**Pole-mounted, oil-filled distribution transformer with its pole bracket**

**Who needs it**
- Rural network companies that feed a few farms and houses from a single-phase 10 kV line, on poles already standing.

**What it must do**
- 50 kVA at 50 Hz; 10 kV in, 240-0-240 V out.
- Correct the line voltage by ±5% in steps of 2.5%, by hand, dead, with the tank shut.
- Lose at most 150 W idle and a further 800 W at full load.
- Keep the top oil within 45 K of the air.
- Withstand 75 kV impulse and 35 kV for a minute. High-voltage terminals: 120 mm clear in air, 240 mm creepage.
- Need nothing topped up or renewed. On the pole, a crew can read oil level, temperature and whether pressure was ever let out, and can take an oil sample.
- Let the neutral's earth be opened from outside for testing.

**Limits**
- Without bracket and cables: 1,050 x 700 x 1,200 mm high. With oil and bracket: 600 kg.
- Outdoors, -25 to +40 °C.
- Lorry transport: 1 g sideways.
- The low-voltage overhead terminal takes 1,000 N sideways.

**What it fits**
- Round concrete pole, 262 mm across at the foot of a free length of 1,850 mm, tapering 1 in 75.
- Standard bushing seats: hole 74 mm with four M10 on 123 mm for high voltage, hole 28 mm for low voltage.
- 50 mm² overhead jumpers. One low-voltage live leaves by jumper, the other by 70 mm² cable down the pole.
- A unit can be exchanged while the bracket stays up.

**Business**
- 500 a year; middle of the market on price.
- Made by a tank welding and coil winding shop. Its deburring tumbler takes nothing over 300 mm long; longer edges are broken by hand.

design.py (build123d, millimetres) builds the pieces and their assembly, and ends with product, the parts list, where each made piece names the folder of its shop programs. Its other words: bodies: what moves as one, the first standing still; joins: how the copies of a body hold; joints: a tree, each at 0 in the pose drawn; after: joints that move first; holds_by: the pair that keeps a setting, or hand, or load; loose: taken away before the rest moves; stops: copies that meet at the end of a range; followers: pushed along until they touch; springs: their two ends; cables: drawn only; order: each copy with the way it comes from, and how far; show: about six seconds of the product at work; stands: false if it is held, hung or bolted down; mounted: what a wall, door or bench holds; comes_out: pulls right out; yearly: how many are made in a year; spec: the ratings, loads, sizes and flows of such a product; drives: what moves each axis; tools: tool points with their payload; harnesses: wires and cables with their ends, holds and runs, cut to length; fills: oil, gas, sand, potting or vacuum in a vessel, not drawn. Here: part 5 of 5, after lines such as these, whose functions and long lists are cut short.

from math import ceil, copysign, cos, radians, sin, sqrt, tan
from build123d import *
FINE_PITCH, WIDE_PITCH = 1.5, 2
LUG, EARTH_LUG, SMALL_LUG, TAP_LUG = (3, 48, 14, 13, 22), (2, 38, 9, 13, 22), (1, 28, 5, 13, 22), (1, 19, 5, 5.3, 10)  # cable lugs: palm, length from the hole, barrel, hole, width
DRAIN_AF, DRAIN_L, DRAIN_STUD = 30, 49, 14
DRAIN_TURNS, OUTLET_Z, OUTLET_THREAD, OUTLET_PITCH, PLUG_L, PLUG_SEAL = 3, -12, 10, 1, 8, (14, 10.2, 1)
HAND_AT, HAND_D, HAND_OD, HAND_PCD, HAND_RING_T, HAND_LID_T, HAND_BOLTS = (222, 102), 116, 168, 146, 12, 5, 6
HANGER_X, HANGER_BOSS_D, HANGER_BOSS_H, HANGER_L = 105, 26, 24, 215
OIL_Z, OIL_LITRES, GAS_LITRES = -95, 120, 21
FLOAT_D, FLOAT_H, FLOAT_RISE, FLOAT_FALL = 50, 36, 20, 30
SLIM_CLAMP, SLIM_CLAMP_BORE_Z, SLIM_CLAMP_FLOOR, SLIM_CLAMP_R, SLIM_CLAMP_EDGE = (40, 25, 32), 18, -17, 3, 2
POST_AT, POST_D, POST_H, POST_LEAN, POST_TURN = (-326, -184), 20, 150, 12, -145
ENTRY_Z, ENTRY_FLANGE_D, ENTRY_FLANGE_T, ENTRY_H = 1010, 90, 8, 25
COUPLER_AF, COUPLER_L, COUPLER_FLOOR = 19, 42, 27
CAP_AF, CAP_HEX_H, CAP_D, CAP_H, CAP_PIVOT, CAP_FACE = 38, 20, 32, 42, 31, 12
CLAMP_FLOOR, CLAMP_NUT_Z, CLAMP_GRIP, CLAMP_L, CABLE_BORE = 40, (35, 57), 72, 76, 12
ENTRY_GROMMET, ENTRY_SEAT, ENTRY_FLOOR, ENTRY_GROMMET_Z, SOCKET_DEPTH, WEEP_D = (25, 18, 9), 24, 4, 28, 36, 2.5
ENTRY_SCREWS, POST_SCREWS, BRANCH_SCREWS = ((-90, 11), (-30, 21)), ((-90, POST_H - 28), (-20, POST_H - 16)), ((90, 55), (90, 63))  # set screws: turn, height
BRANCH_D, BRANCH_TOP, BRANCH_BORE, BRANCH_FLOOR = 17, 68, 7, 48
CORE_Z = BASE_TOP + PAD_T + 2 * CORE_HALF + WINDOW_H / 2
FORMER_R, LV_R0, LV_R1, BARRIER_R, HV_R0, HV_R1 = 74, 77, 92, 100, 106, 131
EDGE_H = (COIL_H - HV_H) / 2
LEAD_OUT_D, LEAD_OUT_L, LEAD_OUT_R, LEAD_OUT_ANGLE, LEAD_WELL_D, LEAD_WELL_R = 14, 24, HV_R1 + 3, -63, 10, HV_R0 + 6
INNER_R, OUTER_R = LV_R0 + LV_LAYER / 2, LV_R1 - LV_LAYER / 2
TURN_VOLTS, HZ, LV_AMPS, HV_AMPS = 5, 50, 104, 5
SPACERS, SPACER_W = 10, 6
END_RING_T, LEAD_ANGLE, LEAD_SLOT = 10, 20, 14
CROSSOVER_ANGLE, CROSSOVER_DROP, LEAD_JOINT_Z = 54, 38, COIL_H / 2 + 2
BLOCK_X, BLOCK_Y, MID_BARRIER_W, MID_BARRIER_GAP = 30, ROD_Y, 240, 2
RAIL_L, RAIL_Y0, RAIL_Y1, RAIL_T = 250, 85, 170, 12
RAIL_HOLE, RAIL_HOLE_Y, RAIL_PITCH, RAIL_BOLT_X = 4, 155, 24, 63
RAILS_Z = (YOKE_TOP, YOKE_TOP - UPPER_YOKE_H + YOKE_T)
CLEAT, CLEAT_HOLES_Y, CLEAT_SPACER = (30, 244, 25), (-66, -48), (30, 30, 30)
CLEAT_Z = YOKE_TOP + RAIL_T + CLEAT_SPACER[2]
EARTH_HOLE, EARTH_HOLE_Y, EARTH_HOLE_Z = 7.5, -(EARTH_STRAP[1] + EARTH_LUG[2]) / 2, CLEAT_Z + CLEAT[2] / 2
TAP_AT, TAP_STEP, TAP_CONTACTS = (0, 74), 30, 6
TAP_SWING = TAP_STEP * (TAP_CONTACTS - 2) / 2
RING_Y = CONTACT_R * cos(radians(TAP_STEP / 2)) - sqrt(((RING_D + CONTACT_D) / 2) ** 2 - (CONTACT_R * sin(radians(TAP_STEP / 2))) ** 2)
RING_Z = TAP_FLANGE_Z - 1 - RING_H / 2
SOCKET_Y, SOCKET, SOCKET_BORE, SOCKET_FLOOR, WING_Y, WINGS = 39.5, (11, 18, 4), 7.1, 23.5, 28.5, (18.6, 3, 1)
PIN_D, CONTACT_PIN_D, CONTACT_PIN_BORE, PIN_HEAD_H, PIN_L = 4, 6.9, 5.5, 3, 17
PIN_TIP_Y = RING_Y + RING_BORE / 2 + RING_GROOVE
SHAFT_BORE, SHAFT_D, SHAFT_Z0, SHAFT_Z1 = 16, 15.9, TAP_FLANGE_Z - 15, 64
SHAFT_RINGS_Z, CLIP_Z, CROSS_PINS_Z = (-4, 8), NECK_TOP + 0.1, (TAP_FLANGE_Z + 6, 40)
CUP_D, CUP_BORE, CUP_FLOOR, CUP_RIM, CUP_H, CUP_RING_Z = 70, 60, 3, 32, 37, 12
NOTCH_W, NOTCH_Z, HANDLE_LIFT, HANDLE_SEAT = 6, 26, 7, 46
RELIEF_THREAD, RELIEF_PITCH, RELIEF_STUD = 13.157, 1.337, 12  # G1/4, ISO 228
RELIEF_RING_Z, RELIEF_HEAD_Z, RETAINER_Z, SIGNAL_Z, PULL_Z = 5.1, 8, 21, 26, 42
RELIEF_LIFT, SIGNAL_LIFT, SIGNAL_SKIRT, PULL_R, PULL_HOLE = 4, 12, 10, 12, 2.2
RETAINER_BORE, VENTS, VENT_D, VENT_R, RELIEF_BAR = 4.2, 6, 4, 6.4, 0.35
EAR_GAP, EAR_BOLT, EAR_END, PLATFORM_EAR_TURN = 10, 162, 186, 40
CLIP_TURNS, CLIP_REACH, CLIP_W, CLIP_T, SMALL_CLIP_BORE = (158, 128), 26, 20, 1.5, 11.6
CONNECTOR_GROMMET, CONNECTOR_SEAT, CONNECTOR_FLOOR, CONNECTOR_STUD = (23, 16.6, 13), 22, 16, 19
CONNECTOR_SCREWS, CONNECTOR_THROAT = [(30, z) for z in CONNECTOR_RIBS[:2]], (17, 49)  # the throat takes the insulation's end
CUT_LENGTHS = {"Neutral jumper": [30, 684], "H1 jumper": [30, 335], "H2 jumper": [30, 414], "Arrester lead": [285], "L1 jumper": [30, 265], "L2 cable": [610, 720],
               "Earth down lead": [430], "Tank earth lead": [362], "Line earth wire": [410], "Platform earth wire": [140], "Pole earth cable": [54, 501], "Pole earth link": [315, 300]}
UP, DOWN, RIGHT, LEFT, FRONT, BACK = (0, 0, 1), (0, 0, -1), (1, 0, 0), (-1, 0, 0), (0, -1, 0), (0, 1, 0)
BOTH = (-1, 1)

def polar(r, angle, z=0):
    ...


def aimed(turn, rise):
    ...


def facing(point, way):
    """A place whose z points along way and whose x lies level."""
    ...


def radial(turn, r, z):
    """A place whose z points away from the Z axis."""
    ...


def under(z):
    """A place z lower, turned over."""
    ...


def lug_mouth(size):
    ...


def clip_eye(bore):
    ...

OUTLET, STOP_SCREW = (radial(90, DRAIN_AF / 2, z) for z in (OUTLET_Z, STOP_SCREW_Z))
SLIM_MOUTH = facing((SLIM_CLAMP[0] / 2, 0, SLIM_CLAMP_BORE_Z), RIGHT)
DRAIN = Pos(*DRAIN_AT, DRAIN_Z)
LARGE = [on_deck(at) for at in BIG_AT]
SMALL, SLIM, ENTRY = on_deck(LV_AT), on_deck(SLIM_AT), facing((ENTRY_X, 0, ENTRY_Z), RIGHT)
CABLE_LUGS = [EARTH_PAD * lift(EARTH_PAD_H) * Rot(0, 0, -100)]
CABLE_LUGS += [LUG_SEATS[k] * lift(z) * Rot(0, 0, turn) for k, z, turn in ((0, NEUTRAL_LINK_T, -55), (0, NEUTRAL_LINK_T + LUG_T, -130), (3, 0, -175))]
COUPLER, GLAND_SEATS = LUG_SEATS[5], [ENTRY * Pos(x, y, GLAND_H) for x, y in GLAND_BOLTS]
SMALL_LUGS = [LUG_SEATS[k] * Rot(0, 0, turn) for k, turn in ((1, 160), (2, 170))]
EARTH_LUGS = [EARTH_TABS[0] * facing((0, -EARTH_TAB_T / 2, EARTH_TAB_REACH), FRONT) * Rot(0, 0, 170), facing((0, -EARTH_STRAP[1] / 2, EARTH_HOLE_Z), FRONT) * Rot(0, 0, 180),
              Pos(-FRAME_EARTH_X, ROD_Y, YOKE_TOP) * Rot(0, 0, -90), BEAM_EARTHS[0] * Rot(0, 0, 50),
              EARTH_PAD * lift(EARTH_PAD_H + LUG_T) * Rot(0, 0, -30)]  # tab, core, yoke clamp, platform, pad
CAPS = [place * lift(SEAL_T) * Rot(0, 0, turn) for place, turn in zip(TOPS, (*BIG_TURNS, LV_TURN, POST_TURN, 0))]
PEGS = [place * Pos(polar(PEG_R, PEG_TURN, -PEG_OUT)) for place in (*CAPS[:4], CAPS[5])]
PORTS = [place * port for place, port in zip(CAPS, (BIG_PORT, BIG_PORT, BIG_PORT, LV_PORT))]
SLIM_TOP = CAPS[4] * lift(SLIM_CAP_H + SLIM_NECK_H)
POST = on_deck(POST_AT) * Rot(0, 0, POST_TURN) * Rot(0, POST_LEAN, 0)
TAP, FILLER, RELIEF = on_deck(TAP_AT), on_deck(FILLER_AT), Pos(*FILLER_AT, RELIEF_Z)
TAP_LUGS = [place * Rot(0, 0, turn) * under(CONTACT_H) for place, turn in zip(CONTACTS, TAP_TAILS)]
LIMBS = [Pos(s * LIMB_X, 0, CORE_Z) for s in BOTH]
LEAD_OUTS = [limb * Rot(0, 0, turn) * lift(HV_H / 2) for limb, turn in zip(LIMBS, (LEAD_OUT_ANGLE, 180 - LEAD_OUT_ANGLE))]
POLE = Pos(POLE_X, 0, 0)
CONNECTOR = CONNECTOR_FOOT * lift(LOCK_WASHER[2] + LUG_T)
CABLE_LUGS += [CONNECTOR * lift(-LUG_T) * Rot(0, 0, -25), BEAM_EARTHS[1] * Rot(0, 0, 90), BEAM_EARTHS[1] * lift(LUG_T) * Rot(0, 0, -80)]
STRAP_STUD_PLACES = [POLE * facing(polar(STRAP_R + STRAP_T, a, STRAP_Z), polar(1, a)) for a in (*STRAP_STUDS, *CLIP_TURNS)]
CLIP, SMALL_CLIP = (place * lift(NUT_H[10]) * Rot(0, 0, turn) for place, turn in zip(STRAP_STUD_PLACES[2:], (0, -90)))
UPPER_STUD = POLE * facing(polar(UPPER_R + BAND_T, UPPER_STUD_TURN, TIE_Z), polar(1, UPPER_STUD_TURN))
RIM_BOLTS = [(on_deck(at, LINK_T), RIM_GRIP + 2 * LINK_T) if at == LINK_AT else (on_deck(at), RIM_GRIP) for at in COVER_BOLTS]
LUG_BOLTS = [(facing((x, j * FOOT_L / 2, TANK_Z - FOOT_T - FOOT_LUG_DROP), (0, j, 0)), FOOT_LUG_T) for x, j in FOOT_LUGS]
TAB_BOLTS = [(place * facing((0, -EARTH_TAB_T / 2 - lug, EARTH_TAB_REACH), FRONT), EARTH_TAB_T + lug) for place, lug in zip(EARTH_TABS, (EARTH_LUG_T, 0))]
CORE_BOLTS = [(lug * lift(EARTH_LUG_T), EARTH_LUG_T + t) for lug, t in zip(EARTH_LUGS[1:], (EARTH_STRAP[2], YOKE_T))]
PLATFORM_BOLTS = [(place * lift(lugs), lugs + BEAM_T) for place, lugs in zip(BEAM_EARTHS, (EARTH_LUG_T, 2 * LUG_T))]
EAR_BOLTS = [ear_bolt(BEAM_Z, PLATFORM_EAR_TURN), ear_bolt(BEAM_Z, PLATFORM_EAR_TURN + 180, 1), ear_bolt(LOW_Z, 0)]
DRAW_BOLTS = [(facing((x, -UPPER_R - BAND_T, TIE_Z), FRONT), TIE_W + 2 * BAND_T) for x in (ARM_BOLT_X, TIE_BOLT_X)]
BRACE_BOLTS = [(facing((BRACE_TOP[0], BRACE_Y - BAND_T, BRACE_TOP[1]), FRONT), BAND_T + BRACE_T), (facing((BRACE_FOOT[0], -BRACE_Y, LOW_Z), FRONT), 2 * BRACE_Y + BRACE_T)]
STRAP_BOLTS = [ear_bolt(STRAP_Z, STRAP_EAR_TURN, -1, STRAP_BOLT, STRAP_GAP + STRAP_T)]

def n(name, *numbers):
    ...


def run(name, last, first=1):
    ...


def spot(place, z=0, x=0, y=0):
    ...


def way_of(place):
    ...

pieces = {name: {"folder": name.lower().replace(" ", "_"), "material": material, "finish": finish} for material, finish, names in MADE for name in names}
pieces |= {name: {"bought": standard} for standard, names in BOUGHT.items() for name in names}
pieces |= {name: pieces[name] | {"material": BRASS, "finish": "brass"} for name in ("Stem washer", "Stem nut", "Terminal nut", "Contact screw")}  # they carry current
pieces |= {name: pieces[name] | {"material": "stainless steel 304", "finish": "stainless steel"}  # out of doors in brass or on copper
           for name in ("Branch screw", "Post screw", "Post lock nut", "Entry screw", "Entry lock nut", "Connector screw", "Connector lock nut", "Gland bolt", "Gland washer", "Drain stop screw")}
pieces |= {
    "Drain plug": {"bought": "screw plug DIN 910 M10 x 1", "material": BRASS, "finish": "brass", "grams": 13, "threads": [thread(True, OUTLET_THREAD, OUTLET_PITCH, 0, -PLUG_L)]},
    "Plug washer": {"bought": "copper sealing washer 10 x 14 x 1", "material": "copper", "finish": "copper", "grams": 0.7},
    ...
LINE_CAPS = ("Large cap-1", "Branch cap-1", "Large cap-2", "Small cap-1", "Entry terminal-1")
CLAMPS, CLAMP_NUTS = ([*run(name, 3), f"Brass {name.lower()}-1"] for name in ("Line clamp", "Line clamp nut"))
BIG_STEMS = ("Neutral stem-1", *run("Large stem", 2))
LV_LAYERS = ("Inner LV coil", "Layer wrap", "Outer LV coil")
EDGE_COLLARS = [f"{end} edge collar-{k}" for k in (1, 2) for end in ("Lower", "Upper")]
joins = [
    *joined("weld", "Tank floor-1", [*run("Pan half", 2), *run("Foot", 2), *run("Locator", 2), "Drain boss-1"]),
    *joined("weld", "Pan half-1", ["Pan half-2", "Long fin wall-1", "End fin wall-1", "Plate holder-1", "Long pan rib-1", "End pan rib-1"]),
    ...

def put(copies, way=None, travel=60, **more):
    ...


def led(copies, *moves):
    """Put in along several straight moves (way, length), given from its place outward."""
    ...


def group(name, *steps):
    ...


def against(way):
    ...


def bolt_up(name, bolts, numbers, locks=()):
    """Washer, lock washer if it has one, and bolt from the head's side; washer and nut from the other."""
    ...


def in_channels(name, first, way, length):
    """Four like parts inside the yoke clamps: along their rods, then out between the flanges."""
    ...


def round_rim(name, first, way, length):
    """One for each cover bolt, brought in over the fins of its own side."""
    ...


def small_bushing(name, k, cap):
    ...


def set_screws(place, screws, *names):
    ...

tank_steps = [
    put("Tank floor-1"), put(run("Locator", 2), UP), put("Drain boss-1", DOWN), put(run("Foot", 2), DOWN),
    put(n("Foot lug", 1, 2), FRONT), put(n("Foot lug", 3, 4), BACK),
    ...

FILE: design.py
active_steps = [
    # Each coil is wound by spinning its former on the limb; only then is it wedged, and joined to the other by the crossovers.
    put("Core-1"), put("Core earth strap-1", UP), put("Earth lug-2", FRONT, 100), *bolt_up("Core earth", CORE_BOLTS, (1,), locks=(3,)),
    put(n("Former half", 1, 2), FRONT, 100), put(n("Former half", 3, 4), BACK, 100), *[put(run(name, 2), in_place="wound") for name in LV_LAYERS],
    *[led(f"Duct spacer-{k + 1}", (polar(1, 360 * k / SPACERS), 15), (BACK if k % SPACERS < SPACERS / 2 else FRONT, 200)) for k in range(2 * SPACERS)],
    put(run("Coil barrier", 2), in_place="wound"), put(run("HV coil", 2), in_place="wound"), put(EDGE_COLLARS, in_place="wound"),
    *[put(f"Lead out sleeve-{k}", Plane(place).x_dir) for k, place in enumerate(LEAD_OUTS, 1)], put(run("Limb packer", 4), UP, 380),
    led("Mid barrier-1", (UP, MID_BARRIER_GAP / 2), (FRONT, 300)), put(run("End ring half", 4), FRONT, 200), put(run("End ring half", 8, 5), BACK, 200),
    put(run("End block", 8) + run("End block", 20, 17), FRONT, 100), put(run("End block", 16, 9) + run("End block", 24, 21), BACK, 100),
    put(n("Yoke pad", 1, 2), FRONT, 100), put(n("Yoke pad", 3, 4), BACK, 100),
    put(["Upper yoke clamp-1", "Lower yoke clamp-1"], FRONT, 100), put(["Upper yoke clamp-2", "Lower yoke clamp-2"], BACK, 100),
    put(run("Cross rod", 4), FRONT, 260),
    *[put(run(name, first + 3, first), way, 80) for first, way in ((1, FRONT), (5, BACK)) for name in ("Cross rod washer", "Cross rod nut")],
    put(run("Tie rod", 4), UP, 480),
    *[step for first, way in ((1, UP), (5, DOWN)) for name in ("Frame lock washer", "Tie rod washer", "Tie rod nut", "Tie rod lock nut") for step in in_channels(name, first, way, 30)],
    put("Core pad-1", DOWN), put("Base bar-1", DOWN), *in_channels("Base washer", 1, UP, 10), *in_channels("Base lock washer", 1, UP, 10), *in_channels("Base bolt", 1, UP, 25),
    put("Earth lug-3", UP), *bolt_up("Core earth", CORE_BOLTS, (2,), locks=(4,))[:3], *[led(copy, (DOWN, 25), (BACK, 120)) for copy in ("Core earth washer-4", "Core earth nut-2")],
    put(run("Lead rail", 2), UP), put(run("Cleat spacer", 4), UP), put(run("Lead cleat", 2), UP), put("Lead rail-3", FRONT, 100), put("Lead rail-4", BACK, 100),
    *in_channels("Rail washer", 1, UP, 10), *in_channels("Rail bolt", 1, UP, 35), *in_channels("Rail washer", 5, DOWN, 15), *in_channels("Rail nut", 1, DOWN, 15),
]
cover_steps = [
    put("Cover-1"), put([*run("Lifting lug", 2), *run("Flange stud", 12), "Hand hole ring-1", "Earth post-1"], UP), put(run("Hanger boss", 4), DOWN),
    put("Thermometer pocket-1", UP, 260), put("Filler pipe-1", UP, 150), put("Sight boss-1", BACK, 120),
    put("Float guide-1", DOWN, 160), put("Guide nut-1", UP, 160), put("@float", DOWN, 200), put("Level flag-1", UP, 160),
    put(run("Flange gasket", 3), UP, 150), *[put(f"@large bushing {k}", UP, 350) for k in (1, 2, 3)],
    put(run("Flange washer", 12), UP, 260), put(run("Flange nut", 12), UP, 260),
    *small_bushing("Small", 1, "@cap 4"), *small_bushing("Slim", 2, "Slim cap-1"),
    put("Slim clamp-1", UP), put("Clamp grommet-5", way_of(SLIM_TOP * SLIM_MOUTH), 30), put("Pinch lock nut-1", UP), put("Pinch bolt-1", UP),
    put("Clamp grommet-6", way_of(POST), 30), *set_screws(POST, POST_SCREWS, "Post screw", "Post lock nut"),
    put("@tap changer", DOWN, 200), put("Index cup-1", UP, 260), put("Tap nut-1", UP, 260), put("Hood O-ring-1", UP, 260),
    put("Tap handle-1", UP, 260), put("Cross pin-2", RIGHT, 60), put("Handle spring-1", UP, 260), put("Handle washer-1", UP, 260), put("Handle bolt-1", UP, 260),
    put(run("Hanger", 4), DOWN, 120), put(run("Hanger lock nut", 4), DOWN, 220), put(run("Hanger nut", 4), DOWN, 120), put(run("Hanger washer", 4), DOWN, 120),
    put("@active part", DOWN, 150), *in_channels("Frame lock washer", 9, DOWN, 25), *in_channels("Hanger washer", 5, DOWN, 25), *in_channels("Hanger nut", 5, DOWN, 25),
    *[led(run(name, TAP_CONTACTS), (DOWN, 14), (BACK, 220)) for name in ("Tap lug", "Contact screw")],
    led("Neutral link-1", (DOWN, 38), (FRONT, 220)), *[led(copy, (DOWN, 35), (FRONT, 220)) for copy in (*n("Cable lug", 2, 3), "Conical washer-1", "Terminal nut-1")],
    *[led(copies, (DOWN, 28), (FRONT, 220)) for copies in (["Cable lug-4", *run("Small lug", 2)], run("Conical washer", 5, 2), run("Terminal nut", 5, 2))],
]
transformer_steps = [
    put("@tank"), put("Cover gasket-1", UP), put(run("Gasket stop", len(RIM_BOLTS)), UP), put("@cover", UP, 760),
    # A cord draws the L2 lead's coupler out of the entry tube; the side bushing is screwed to it there, and pushed home.
    *[put(copies, RIGHT, 130) for copies in ("@entry bushing", "Entry cushion-1", "Entry gland-1", run("Gland washer", 4), run("Gland bolt", 4), "Entry grommet-1")],
    *set_screws(CAPS[5], ENTRY_SCREWS, "Entry screw", "Entry lock nut"),
    put("Cover link-1", BACK, 130), *round_rim("Cover washer", 1, UP, 5), *round_rim("Cover bolt", 1, UP, 50),
    *round_rim("Cover washer", len(RIM_BOLTS) + 1, DOWN, 26), *round_rim("Cover nut", 1, DOWN, 26),
    put("Hand hole gasket-1", UP, 260), put(run("Lid stop", HAND_BOLTS), UP, 260), put("Hand hole lid-1", UP, 260), put(run("Lid bolt", HAND_BOLTS), UP, 260),
    put("Sight glass-1", BACK, 200), put("Thermometer-1", UP, 360), put("Filler gasket-1", UP, 200), put("Filler cap-1", UP, 200),
    put("Relief washer-1", UP, 200), put("@relief valve", UP, 200), put("Tap hood-1", UP, 260), *set_screws(CAPS[1], BRANCH_SCREWS, "Branch screw"),
    *[put(copy, way_of(port), 80) for port, *copies in zip(PORTS, CLAMPS, CLAMP_NUTS, run("Clamp grommet", 4)) for copy in copies],
    put(["Sign-1", "Rating plate-1", "Label-2"], FRONT, 200), put([*run("Sign screw", 4), *run("Plate screw", 4)], FRONT, 200), put("Label-1", RIGHT, 250),
    put("Earth lug-1", FRONT, 200), *bolt_up("Tab", TAB_BOLTS, (1, 2), locks=(1, 2)), *[put(copy, BACK, 200) for copy in ("Cable lug-1", "Earth lug-5", "Earth lock washer-5", "Earth bolt-1")],
]
order = [
    group("drain spindle", put("Drain spindle-1"), put("Drain O-ring-1", UP)),
    group("entry wall", put("Entry tube-1"), put("Entry flange-1", RIGHT), put("Entry plate-1", LEFT), put(["Lower entry rib-1", "Upper entry rib-1"], FRONT),
          put("Entry fin wall-1", FRONT), put("Entry fin wall-2", BACK)),
    group("tank", *tank_steps),
    group("active part", *active_steps),
    *[group(f"cap {k}", put(cap), put(f"Cap peg-{k}", against(way_of(peg)), 80)) for k, (cap, peg) in enumerate(zip(LINE_CAPS, PEGS), 1)],
    group("entry bushing", put("Entry porcelain-1"), put("Cap gasket-6", RIGHT), put("@cap 5", RIGHT, 100),
          *[put(copy, LEFT) for copy in ("Stem washer-6", "Stem nut-6", "Entry gasket-1", "Lead coupler-1")]),
    *[group(f"flange half {k}", put(f"Flange half-{k}"), put(f"Flange cushion-{k}", DOWN)) for k in range(1, 7)],
    *[group(f"large bushing {k}", put(f"Large porcelain-{k}"), put(f"@flange half {2 * k - 1}", FRONT), put(f"@flange half {2 * k}", BACK),
            put(BIG_STEMS[k - 1], UP, 400), put(f"Cap gasket-{k}", UP), put(f"@cap {k}", UP), put(f"Stem washer-{k}", DOWN), put(f"Stem nut-{k}", DOWN)) for k in (1, 2, 3)],
    group("tap rotor", put("Tap shaft-1"), put(run("Shaft O-ring", 2), UP, 100), put("Drive plate-1", DOWN), put("Cross pin-1", RIGHT),
          put("Contact spring-1", BACK), put("Contact pin-1", BACK), put("Contact ring-1", UP, 230)),
    group("tap changer", put("Tap body-1"), put(run("Fixed contact", 6), DOWN), put(run("Contact washer", 6), UP, 170), put(run("Contact nut", 6), UP, 170),
          put("@tap rotor", DOWN, 250), put("Shaft clip-1", LEFT, 80), put("Tap gasket-1", UP, 100)),
    group("relief plunger", put("Relief plunger-1"), put("Relief O-ring-1", DOWN)),
    group("relief valve", put("Relief valve body-1"), put("@relief plunger", UP), put("Relief spring-1", UP), put("Relief retainer-1", UP), put("Signal cap-1", UP),
          put("Pull ring-1", in_place="opened")),
    group("float", put("Float rod-1"), put("Float nut-1", DOWN), put("Float-1", DOWN)),
    group("cover", *cover_steps),
    group("transformer", *transformer_steps),
    group("front platform clamp", put("Platform band-1"), put(run("Platform gusset", 4), polar(1, PLATFORM_EAR_TURN - 90), 160), put("Beam seat-1", FRONT), put("Front stay-1", RIGHT)),
    group("rear platform clamp", put("Platform band-2"), put(run("Platform gusset", 8, 5), polar(1, PLATFORM_EAR_TURN + 90), 160), put(run("Seat rib", 2), BACK), put("Beam seat-2", BACK)),
    *[group(f"brace clamp {k}", put(f"Brace band-{k}"), *[put(n(f"{ear} ear gusset", 2 * k - 1, 2 * k), way, 160) for ear in ("Short", "Long")]) for k, way in ((1, FRONT), (2, BACK))],
    group("cross member", put("Cross member-1"), put("Cross end-1", FRONT), put("Cross end-2", BACK), put("Brace lug-1", DOWN)),
    group("strap", put("Pole strap-1"), *[put(f"Bond stud-{k}", way_of(place)) for k, place in enumerate(STRAP_STUD_PLACES, 1)],
          *[put(copy, way_of(CONNECTOR), 100) for copy in ("Service plate-1", "Earth lock washer-8", "Cable lug-5", "Earth connector-1", "Connector grommet-1")],
          *set_screws(CONNECTOR, CONNECTOR_SCREWS, "Connector screw", "Connector lock nut"),
          *[put(f"Bond nut-{k}", way_of(place)) for k, place in enumerate(STRAP_STUD_PLACES, 1)],
          *[put(copy, way_of(CLIP)) for copy in ("Large cable clip-1", "Bond nut-5")], put("Clip liner-1", UP), *[put(copy, way_of(SMALL_CLIP)) for copy in ("Small cable clip-1", "Bond nut-6")]),
    group("front tie band", put("Front tie band-1"), put("Bond stud-5", way_of(UPPER_STUD)), put("Bond nut-7", way_of(UPPER_STUD))),
    put("Pole-1"),
    *[put(f"@{name} platform clamp", polar(1, PLATFORM_EAR_TURN + 90 * side), 300) for name, side in zip(("front", "rear"), BOTH)],
    *bolt_up("Ear", EAR_BOLTS, (1,))[:2], *[led(copy, (against(way_of(EAR_BOLTS[0][0])), 26), (polar(1, PLATFORM_EAR_TURN), 80)) for copy in ("Ear washer-4", "Ear nut-1")], *bolt_up("Ear", EAR_BOLTS, (2,)),
    put("@brace clamp 1", FRONT, 200), put("Ear packer-1", BACK, 200), put("@brace clamp 2", BACK, 200), *bolt_up("Ear", EAR_BOLTS, (3,)),
    put("Front beam-1", FRONT), put("@cross member", UP, 150), put(run("Beam washer", 3), FRONT), put(run("Beam bolt", 3), FRONT, 80),
    put("Rear beam-1", BACK), put(run("Beam washer", 6, 4), BACK), put(run("Beam bolt", 6, 4), BACK),
    led("Brace-1", (BACK, 50), (DOWN, 60), (BACK, 200)), *bolt_up("Brace", BRACE_BOLTS, (1, 2)),
    put("@strap", UP, 1300), *bolt_up("Strap", STRAP_BOLTS, (1,))[:2],  # on site the strap is sprung open round the pole
    *[led(copy, (against(way_of(STRAP_BOLTS[0][0])), 21), (UP, 60)) for copy in ("Strap washer-2", "Strap nut-1")],
    put("@transformer", UP, 1400),
    led(run("Foot washer", 4), (UP, 5), (LEFT, 70)), led(run("Foot bolt", 4), (UP, 56), (LEFT, 70)),
    *[led(n(name, first + k, first + k + 1), (DOWN, 45), (FRONT, 60)) for name, first in (("Foot washer", 5), ("Foot nut", 1)) for k in (0, 2)],
    *[step for k, inward in ((1, BACK), (3, FRONT)) for step in (*bolt_up("Lug", LUG_BOLTS, (k, k + 1))[:2], led(n("Lug washer", k + 4, k + 5), (inward, 25), (LEFT, 70)),
                                                                  led(n("Lug nut", k, k + 1), (inward, 25), (LEFT, 70)))],
    put(["Earth lug-4", "Cable lug-6"], BACK), put("Cable lug-7", BACK), *bolt_up("Platform earth", PLATFORM_BOLTS, (1, 2), locks=(6, 7)),
    led("@front tie band", (UP, 80), (RIGHT, 400)), led("Rear tie band-1", (polar(1, 150), 14), (UP, 330), (LEFT, 80), (BACK, 400)), put(run("Tie spacer", 2), UP, 100),
    *bolt_up("Draw", DRAW_BOLTS, (1, 2)), put("Draw stud-1", RIGHT, 260),
    *[put(copy, LEFT) for copy in ("Stud washer-1", "Stud nut-1")], *[put(copy, RIGHT, 200) for copy in ("Draw sleeve-1", "Ear packer-2", "Stud nut-2", "Stud nut-3")],
]


# Circuits
#   HV, 10 kV, 5 A from the line's fuses: H1 - left HV coil - taps 3, 5, 7 - contact ring - taps 2, 4, 6 - right HV coil - H2.
#   LV, 2 x 240 V, 104 A: L1 (small bushing) - left inner coil - front crossover - right outer coil - N (left large bushing)
#     - left outer coil - rear crossover - right inner coil - L2 (side entry).
#   Earth: N - neutral link - slim bushing - loop, which is opened for testing - cover - cover link - tank - its pad - tank earth lead, and tank - the line's earth wire.
#     Core - its lead - rear upper yoke clamp; all four clamps - tie rods and hangers - cover.
#     The pole's earth cable goes on in copper to its down lead, with which it shares a bolt on the platform; the platform is bonded to the pad.
def end(on, by, place, z=0, **more):
    return {"on": on, "by": by, "at": spot(place, z), "out": way_of(place), **more}


def through(by, at, along):
    return {"by": by, "at": list(at), "along": list(along)}


def crimped(lug, on, stud_d, place):
    return end(on, f"ring M{stud_d}", place, drawn=lug)


def lug_end(k, on):
    return crimped(f"Cable lug-{k}", on, 12, CABLE_LUGS[k - 1] * lug_mouth(LUG))


def small_lug_end(k, on):
    return crimped(f"Small lug-{k}", on, 12, SMALL_LUGS[k - 1] * lug_mouth(SMALL_LUG))


def earth_lug_end(k, on):
    return crimped(f"Earth lug-{k}", on, 12, EARTH_LUGS[k - 1] * lug_mouth(EARTH_LUG))


def clamp_end(k):
    return end(CLAMPS[k - 1], "screw", PORTS[k - 1], CLAMP_FLOOR), through(f"Clamp grommet-{k}", spot(PORTS[k - 1], CLAMP_GRIP), way_of(PORTS[k - 1]))


def lead(name, net, wire, amps, way, after=None):
    """One conductor along way: its first end, then points and holds, then its other end. wire is a size, or (kind, diameter) if sheathed."""
    lengths, holds = iter(CUT_LENGTHS.get(name, ())), {}
    via = ["a", next(lengths, 0)]
    for item in way[1:-1]:
        if isinstance(item, dict):
            holds[key := f"h{len(holds) + 1}"] = item
            via += [key, next(lengths, 0)]
        else:
            via.append(list(item))
    harness = {"name": name, "ends": {"a": way[0], "b": way[-1]}, "holds": holds, "runs": [{"via": [*via, "b"], "dressed": name not in CUT_LENGTHS}]}
    if isinstance(wire, str):
        harness["wires"] = [[net, "a.1", "b.1", wire, amps]]
    else:
        harness["cables"] = [{"kind": wire[0], "d": wire[1], "from": "a", "to": "b", "cores": [[net, "1", "1", "black", amps]]}]
    return harness | {"after": after} if after else harness


def outgoing(name, net, wire, amps, *way):
    """A conductor that goes on outside the product past its last point."""
    *_, before, last = way
    return lead(name, net, wire, amps, [*way[:-1], {"by": "open", "at": list(last), "out": list((Vector(*before) - Vector(*last)).normalized())}])


def up_the_rails(j, k, z):
    """Out past the yoke clamp on side j at that height, and straight up through hole k of the rails."""
    x, y = RAIL_PITCH * ((TAP_CONTACTS - 1) / 2 - k), j * RAIL_HOLE_Y
    return [(x, y, z), *(through(f"Lead rail-{first + (j > 0)}", (x, y, top + RAIL_T / 2), UP) for first, top in zip((3, 1), RAILS_Z[::-1]))]


def tap_way(side, angle, dz, k):
    """From the outer layer of the HV coil on that side; angle is from the other coil's direction toward the back."""
    return [end(f"HV coil-{(side + 3) // 2}", "weld", LIMBS[side > 0] * radial(angle if side < 0 else 180 - angle, HV_R1, dz)), *up_the_rails(1, k, CORE_Z + dz)]


def line_way(coil, k):
    """From the top of that HV coil's innermost layer, through its sleeve."""
    place = LEAD_OUTS[coil - 1]
    sleeve = spot(place, EDGE_H / 2, LEAD_OUT_R)
    return [end(f"HV coil-{coil}", "weld", place * facing((HV_R0 + 3, 0, 0), aimed(0, 45))), through(f"Lead out sleeve-{coil}", sleeve, Plane(place).x_dir), *up_the_rails(-1, k, sleeve[2])]


def lv_exit(side, layer):
    """On top of that LV coil: the inner ones come out at the back, the outer ones at the front."""
    at = polar(INNER_R, LEAD_ANGLE) if layer == "Inner" else polar(OUTER_R, -LEAD_ANGLE)
    return end(f"{layer} LV coil-{(side + 3) // 2}", "weld", LIMBS[side > 0] * Pos(side * at.X, at.Y, LEAD_JOINT_Z))


def crossover(side):
    """From under that limb's inner LV coil to the other's outer one, so that a load on either half of the output lies on both limbs."""
    def foot(limb, layer, r):
        at = polar(r, CROSSOVER_ANGLE)
        place = LIMBS[limb > 0] * Pos(-limb * at.X, side * at.Y) * under(LEAD_JOINT_Z)
        return end(f"{layer} LV coil-{(limb + 3) // 2}", "weld", place), spot(place, CROSSOVER_DROP)

    return [*foot(side, "Inner", INNER_R), *foot(-side, "Outer", OUTER_R)[::-1]]


def cleat_hole(side, y, along):
    return through(f"Lead cleat-{(side + 3) // 2}", (side * HANGER_X, y, CLEAT_Z + CLEAT[2] / 2), along)


HV_LEAD, LV_LEAD = "2.5 mm2 brown", "50 mm2 brown"  # wrapped in crepe paper
JUMPER, DROP_CABLE = ("1x50 cable", 11.6), ("1x70 cable", 18)
HUNG = "Cable lug-3"
TAP_EXITS = [(1, 66, 40), (-1, 46, -20), (1, 56, 0), (-1, 56, 20), (1, 46, -40), (-1, 66, 60)]
harnesses = [
    *[lead(f"Tap lead {k + 2}", f"T{k + 2}", HV_LEAD, HV_AMPS,
           [*tap_way(*TAP_EXITS[k], k), crimped(f"Tap lug-{k + 1}", f"Fixed contact-{k + 1}", 5, TAP_LUGS[k] * lug_mouth(TAP_LUG))], "Tap lug-1") for k in range(TAP_CONTACTS)],
    lead("H1 lead", "H1", HV_LEAD, HV_AMPS, [*line_way(1, 5), small_lug_end(1, "Large stem-1")], HUNG),
    lead("H2 lead", "H2", HV_LEAD, HV_AMPS, [*line_way(2, 0), small_lug_end(2, "Large stem-2")], HUNG),
    *[lead(f"{name} crossover", net, LV_LEAD, LV_AMPS, crossover(side), "Limb packer-1") for side, name, net in zip(BOTH, ("Front", "Rear"), ("M1", "M2"))],
    lead("Left neutral lead", "N", LV_LEAD, LV_AMPS, [lv_exit(-1, "Outer"), (-236, -34, 1120), lug_end(3, "Neutral stem-1")], HUNG),
    lead("Right neutral lead", "N", LV_LEAD, LV_AMPS, [lv_exit(1, "Outer"), (228, -44, 1130), *(cleat_hole(-s, CLEAT_HOLES_Y[0], LEFT) for s in BOTH), lug_end(2, "Neutral stem-1")], HUNG),
    lead("L1 lead", "L1", LV_LEAD, LV_AMPS, [lv_exit(-1, "Inner"), (-226, 22, 1130), *(cleat_hole(s, CLEAT_HOLES_Y[1], RIGHT) for s in BOTH), lug_end(4, "Small stem-1")], HUNG),
    # Its loop is the slack by which the coupler is drawn out; the solder is a silver braze
    lead("L2 lead", "L2", LV_LEAD, LV_AMPS, [lv_exit(1, "Inner"), (220, 28, 1090), (282, 0, 1090), (278, 0, ENTRY_Z), end("Lead coupler-1", "solder", COUPLER, COUPLER_FLOOR)], "@entry bushing"),
    lead("Core earth lead", "PE", "16 mm2 green-yellow", 0, [earth_lug_end(2, "Core earth bolt-1"), cleat_hole(-1, EARTH_HOLE_Y, LEFT), (-160, EARTH_HOLE_Y, EARTH_HOLE_Z),
                                                            earth_lug_end(3, "Core earth bolt-2")], "Lead cleat-1"),
    lead("Neutral earth loop", "PE", "50 mm2 black", 0, [end("Slim clamp-1", "screw", SLIM_TOP * facing((SLIM_CLAMP_FLOOR, 0, SLIM_CLAMP_BORE_Z), RIGHT)),
                                                     through("Clamp grommet-5", spot(SLIM_TOP * SLIM_MOUTH, CLAMP_GRIP - CLAMP_L), way_of(SLIM_TOP * SLIM_MOUTH)), spot(SLIM_TOP, SLIM_CLAMP_BORE_Z, 70),
                                                     through("Clamp grommet-6", spot(POST, POST_H + CLAMP_GRIP - CLAMP_L), against(way_of(POST))), end("Earth post-1", "screw", POST, POST_H - SOCKET_DEPTH)]),
    outgoing("Neutral jumper", "N", JUMPER, LV_AMPS, *clamp_end(1), (-325, -310, 1575), (-455, -400, 1650), (-590, -480, 1745), (-720, -550, 1840)),
    outgoing("H1 jumper", "H1", JUMPER, HV_AMPS, *clamp_end(2), (-70, -320, 1605), (-170, -410, 1755)),
    outgoing("H2 jumper", "H2", JUMPER, HV_AMPS, *clamp_end(3), (65, -390, 1595), (25, -610, 1605)),
    outgoing("Arrester lead", "H1", "25 mm2 grey", 0, end("Branch cap-1", "ferrule", CAPS[1], BRANCH_TOP), (25, -125, 1705), (70, -125, 1835)),
    outgoing("L1 jumper", "L1", JUMPER, LV_AMPS, *clamp_end(4), (395, -20, 1665), (430, -10, 1775)),
    outgoing("L2 cable", "L2", DROP_CABLE, LV_AMPS, end("Entry terminal-1", "ferrule", CAPS[5], ENTRY_FLOOR),
             (528, 9, 1010), (552, 33, 1010), (561, 66, 1012), (565, 165, 1010), (560, 160, 920), (550, 50, 860),
             through("Clip liner-1", spot(CLIP * clip_eye(ENTRY_SEAT)), DOWN), (470, 70, 540), (460, 75, 300), (465, 75, 60)),
    lead("Pole earth link", "PE", "50 mm2 black", 0, [lug_end(5, "Earth connector-1"), *(spot(POLE * Rot(0, 0, turn), 728, 140) for turn in (40, 70, 100)),
                                                     through("Small cable clip-1", spot(SMALL_CLIP * clip_eye(SMALL_CLIP_BORE)), polar(1, CLIP_TURNS[1] + 90)), (545, 110, 690), (520, 205, 590),
                                                     lug_end(6, "Platform earth bolt-2")]),
    outgoing("Earth down lead", "PE", "50 mm2 black", 0, lug_end(7, "Platform earth bolt-2"), (490, 180, 370), (455, 115, 280), (455, 115, 60)),
    outgoing("Tank earth lead", "PE", "50 mm2 black", 0, lug_end(1, "Earth bolt-1"), (172, 226, 480), (150, 222, 335), (112, 222, 245)),
    outgoing("Line earth wire", "PE", "16 mm2 green-yellow", 0, earth_lug_end(1, "Tab bolt-1"), (-550, -168, 1285), (-588, -168, 1360), (-620, -168, 1430), (-680, -168, 1458), (-745, -168, 1465)),
    lead("Platform earth wire", "PE", "16 mm2 green-yellow", 0, [earth_lug_end(4, "Platform earth bolt-1"), (92, 216, 570), earth_lug_end(5, "Earth bolt-1")]),
    outgoing("Pole earth cable", "PE", "120 mm2 black", 0, end("Earth connector-1", "screw", CONNECTOR, CONNECTOR_FLOOR), through("Connector grommet-1", spot(CONNECTOR, CLAMP_GRIP), way_of(CONNECTOR)),
             (980, -30, 820), (1060, -38, 920), (1120, -45, 1070), (1150, -50, 1175)),
]

PLUG_OUT = 360 * (PLUG_L + 1) / OUTLET_PITCH

product = {
    "name": "Pole-mounted oil distribution transformer, single-phase 50 kVA",
    "yearly": 500,
    "pieces": pieces,
    "bodies": {
        "frame": ["Tank floor-1"],
        "tap rotor": ["Tap shaft-1", *run("Shaft O-ring", 2), "Shaft clip-1", *run("Cross pin", 2), "Drive plate-1", "Handle washer-1", "Handle bolt-1", "Handle spring-1", "Contact spring-1"],
        "tap handle": ["Tap handle-1"],
        "moving contact": ["Contact pin-1", "Contact ring-1"],
        "hood": ["Tap hood-1"],
        "float": ["Float rod-1", "Float-1", "Float nut-1", "Level flag-1"],
        "plunger": ["Relief plunger-1", "Relief O-ring-1", "Pull ring-1"],
        "signal cap": ["Signal cap-1"],
        "drain spindle": ["Drain spindle-1", "Drain O-ring-1"],
        "drain plug": ["Drain plug-1", "Plug washer-1"],
    },
    "joins": joins,
    "joints": [
        {"name": "hood", "type": "slide", "on": "frame", "moves": "hood", "at": spot(TAP, CUP_RING_Z), "axis": UP, "range": [0, 160], "loose": True},
        {"name": "tap", "type": "hinge", "on": "frame", "moves": "tap rotor", "at": spot(TAP), "axis": UP, "range": [-TAP_SWING, TAP_SWING],
         "after": {"handle lift": HANDLE_LIFT}, "holds_by": ["Tap handle-1", "Index cup-1"]},
        {"name": "handle lift", "type": "slide", "on": "tap rotor", "moves": "tap handle", "at": spot(TAP, CROSS_PINS_Z[1]), "axis": UP, "range": [0, HANDLE_LIFT]},
        {"name": "contact", "type": "slide", "on": "tap rotor", "moves": "moving contact", "at": spot(TAP, RING_Z, y=RING_Y), "axis": BACK, "range": [-3, 0]},
        {"name": "relief", "type": "slide", "on": "frame", "moves": "plunger", "at": spot(RELIEF, RETAINER_Z), "axis": UP, "range": [0, RELIEF_LIFT]},
        {"name": "signal", "type": "slide", "on": "plunger", "moves": "signal cap", "at": spot(RELIEF, SIGNAL_Z), "axis": UP, "range": [0, SIGNAL_LIFT],
         "holds_by": "load"},  # the outflow lifts it, and it stays jammed on the stem's taper until pushed back
        {"name": "oil level", "type": "slide", "on": "frame", "moves": "float", "at": spot(FILLER), "axis": UP, "range": [0, FLOAT_FALL + FLOAT_RISE], "holds_by": "load"},
        {"name": "drain", "type": "screw", "on": "frame", "moves": "drain spindle", "at": spot(DRAIN, -24), "axis": DOWN, "pitch": FINE_PITCH, "range": [0, 360 * DRAIN_TURNS]},
        {"name": "plug", "type": "screw", "on": "frame", "moves": "drain plug", "at": spot(DRAIN * OUTLET, -PLUG_L / 2), "axis": BACK, "pitch": OUTLET_PITCH, "range": [0, PLUG_OUT], "comes_out": True},
    ],
    "stops": [
        *[{"joint": "tap", "at": s * TAP_SWING, "between": ["Tap handle-1", "Index cup-1"]} for s in BOTH],
        {"joint": "handle lift", "at": 0, "between": ["Tap handle-1", "Index cup-1"]},
        {"joint": "handle lift", "at": HANDLE_LIFT, "between": ["Tap handle-1", "Cross pin-2"]},
        {"joint": "relief", "at": 0, "between": ["Relief plunger-1", "Relief valve body-1"]},  # its O-ring meets the cone first
        {"joint": "relief", "at": RELIEF_LIFT, "between": ["Relief plunger-1", "Relief retainer-1"]},
        {"joint": "signal", "at": 0, "between": ["Signal cap-1", "Relief valve body-1"]},
        {"joint": "signal", "at": SIGNAL_LIFT, "between": ["Signal cap-1", "Pull ring-1"]},
        {"joint": "oil level", "at": 0, "between": ["Level flag-1", "Float guide-1"]},
        {"joint": "oil level", "at": FLOAT_FALL + FLOAT_RISE, "between": ["Float nut-1", "Float guide-1"]},
        {"joint": "drain", "at": 0, "between": ["Drain spindle-1", "Drain valve body-1"]},
        {"joint": "drain", "at": 360 * DRAIN_TURNS, "between": ["Drain spindle-1", "Drain stop screw-1"]},
        {"joint": "plug", "at": 0, "between": ["Plug washer-1", "Drain valve body-1"]},
    ],
    "followers": [{"joint": "contact", "between": ["Contact ring-1", *run("Fixed contact", TAP_CONTACTS)], "toward": 1}],
    "springs": [
        {"copy": "Contact spring-1", "from": ["tap rotor", spot(TAP, RING_Z, y=SOCKET_FLOOR)], "to": ["moving contact", spot(TAP, RING_Z, y=PIN_TIP_Y - PIN_HEAD_H)]},
        {"copy": "Handle spring-1", "from": ["tap handle", spot(TAP, HANDLE_SEAT)], "to": ["tap rotor", spot(TAP, SHAFT_Z1)]},
        {"copy": "Relief spring-1", "from": ["plunger", spot(RELIEF, RELIEF_HEAD_Z)], "to": ["frame", spot(RELIEF, RETAINER_Z)]},
    ],
    "harnesses": harnesses,
    "cables": [],
    "order": order,
    "show": [
        {"move": {"oil level": FLOAT_FALL, "hood": 160}, "seconds": 0.8},
        {"move": {"handle lift": HANDLE_LIFT}, "seconds": 0.3},
        {"move": {"tap": TAP_SWING}, "seconds": 0.7},
        {"move": {"tap": -TAP_SWING}, "seconds": 1.2},
        {"move": {"tap": 0}, "seconds": 0.7},
        {"move": {"handle lift": 0}, "seconds": 0.3},
        {"move": {"hood": 0}, "seconds": 0.8},
        {"move": {"oil level": FLOAT_FALL + FLOAT_RISE, "relief": RELIEF_LIFT, "signal": SIGNAL_LIFT}, "seconds": 0.6},
        {"move": {"oil level": FLOAT_FALL, "relief": 0, "plug": PLUG_OUT, "drain": 720}, "seconds": 0.6},
        {"move": {"oil level": 0, "signal": 0, "drain": 0, "plug": 0}, "seconds": 0.6},
    ],
    "drives": [],

    "fills": [{"in": "Tank floor-1", "of": "mineral oil", "litres": OIL_LITRES}, {"in": "Tank floor-1", "of": "nitrogen", "litres": GAS_LITRES}],
    "stands": False,
    "mounted": ["Pole-1"],
    "spec": {
        "volts": 10000, "amps": 104, "hz": 50, "watts": 50000, "ka": 3, "bil_kv": 75, "watts_lost": 780, "cooling": "ONAN",  # volts on the HV side; amps and ka on the LV side
        "ip": 65,  # of the tank; the terminals are bare, and out of reach by height
        "grams": 490000,  # an estimate, with oil and bracket, without the pole
        # 24/250 names the flange that bushings of 12 to 36 kV share; these are for 12 kV
        "mates": [["Cover-1", "tank hole 24/250", spot(LARGE[1]), UP], ["Cover-1", "tank hole 1/250", spot(SMALL), UP], ["Entry flange-1", "tank hole 1/250", spot(ENTRY), RIGHT],
                  ["Small porcelain-1", "bushing 1/250"], ["Large porcelain-2", "bushing 24/250", spot(LARGE[1]), UP], ["Large stem-1", "stud M12"]],
        "loads": [{"on": "Small cap-1", "newtons": 1000, "way": RIGHT, "at": spot(CAPS[3], CAP_HEX_H / 2)}, {"in": "Tank floor-1", "bar": RELIEF_BAR}],
        "flows": [{"of": "mineral oil", "bar": RELIEF_BAR, "in": spot(DRAIN, DRAIN_STUD - 2), "out": spot(DRAIN * OUTLET, -PLUG_L), "open": {"drain": 720, "plug": PLUG_OUT}, "shut": {"drain": 0}},
                  {"of": "nitrogen", "bar": RELIEF_BAR, "in": spot(RELIEF, 2 - RELIEF_STUD), "out": spot(RELIEF, SIGNAL_Z - 1, VENT_R), "open": {"relief": RELIEF_LIFT}, "shut": {"relief": 0}}],
        "swap": {"pull": UP, "grip": "Lifting lug-1", "release": "Foot nut-1", "live": False, "tools": True},  # both lugs; four foot bolts, the tie's bolt and the cables
    },
}
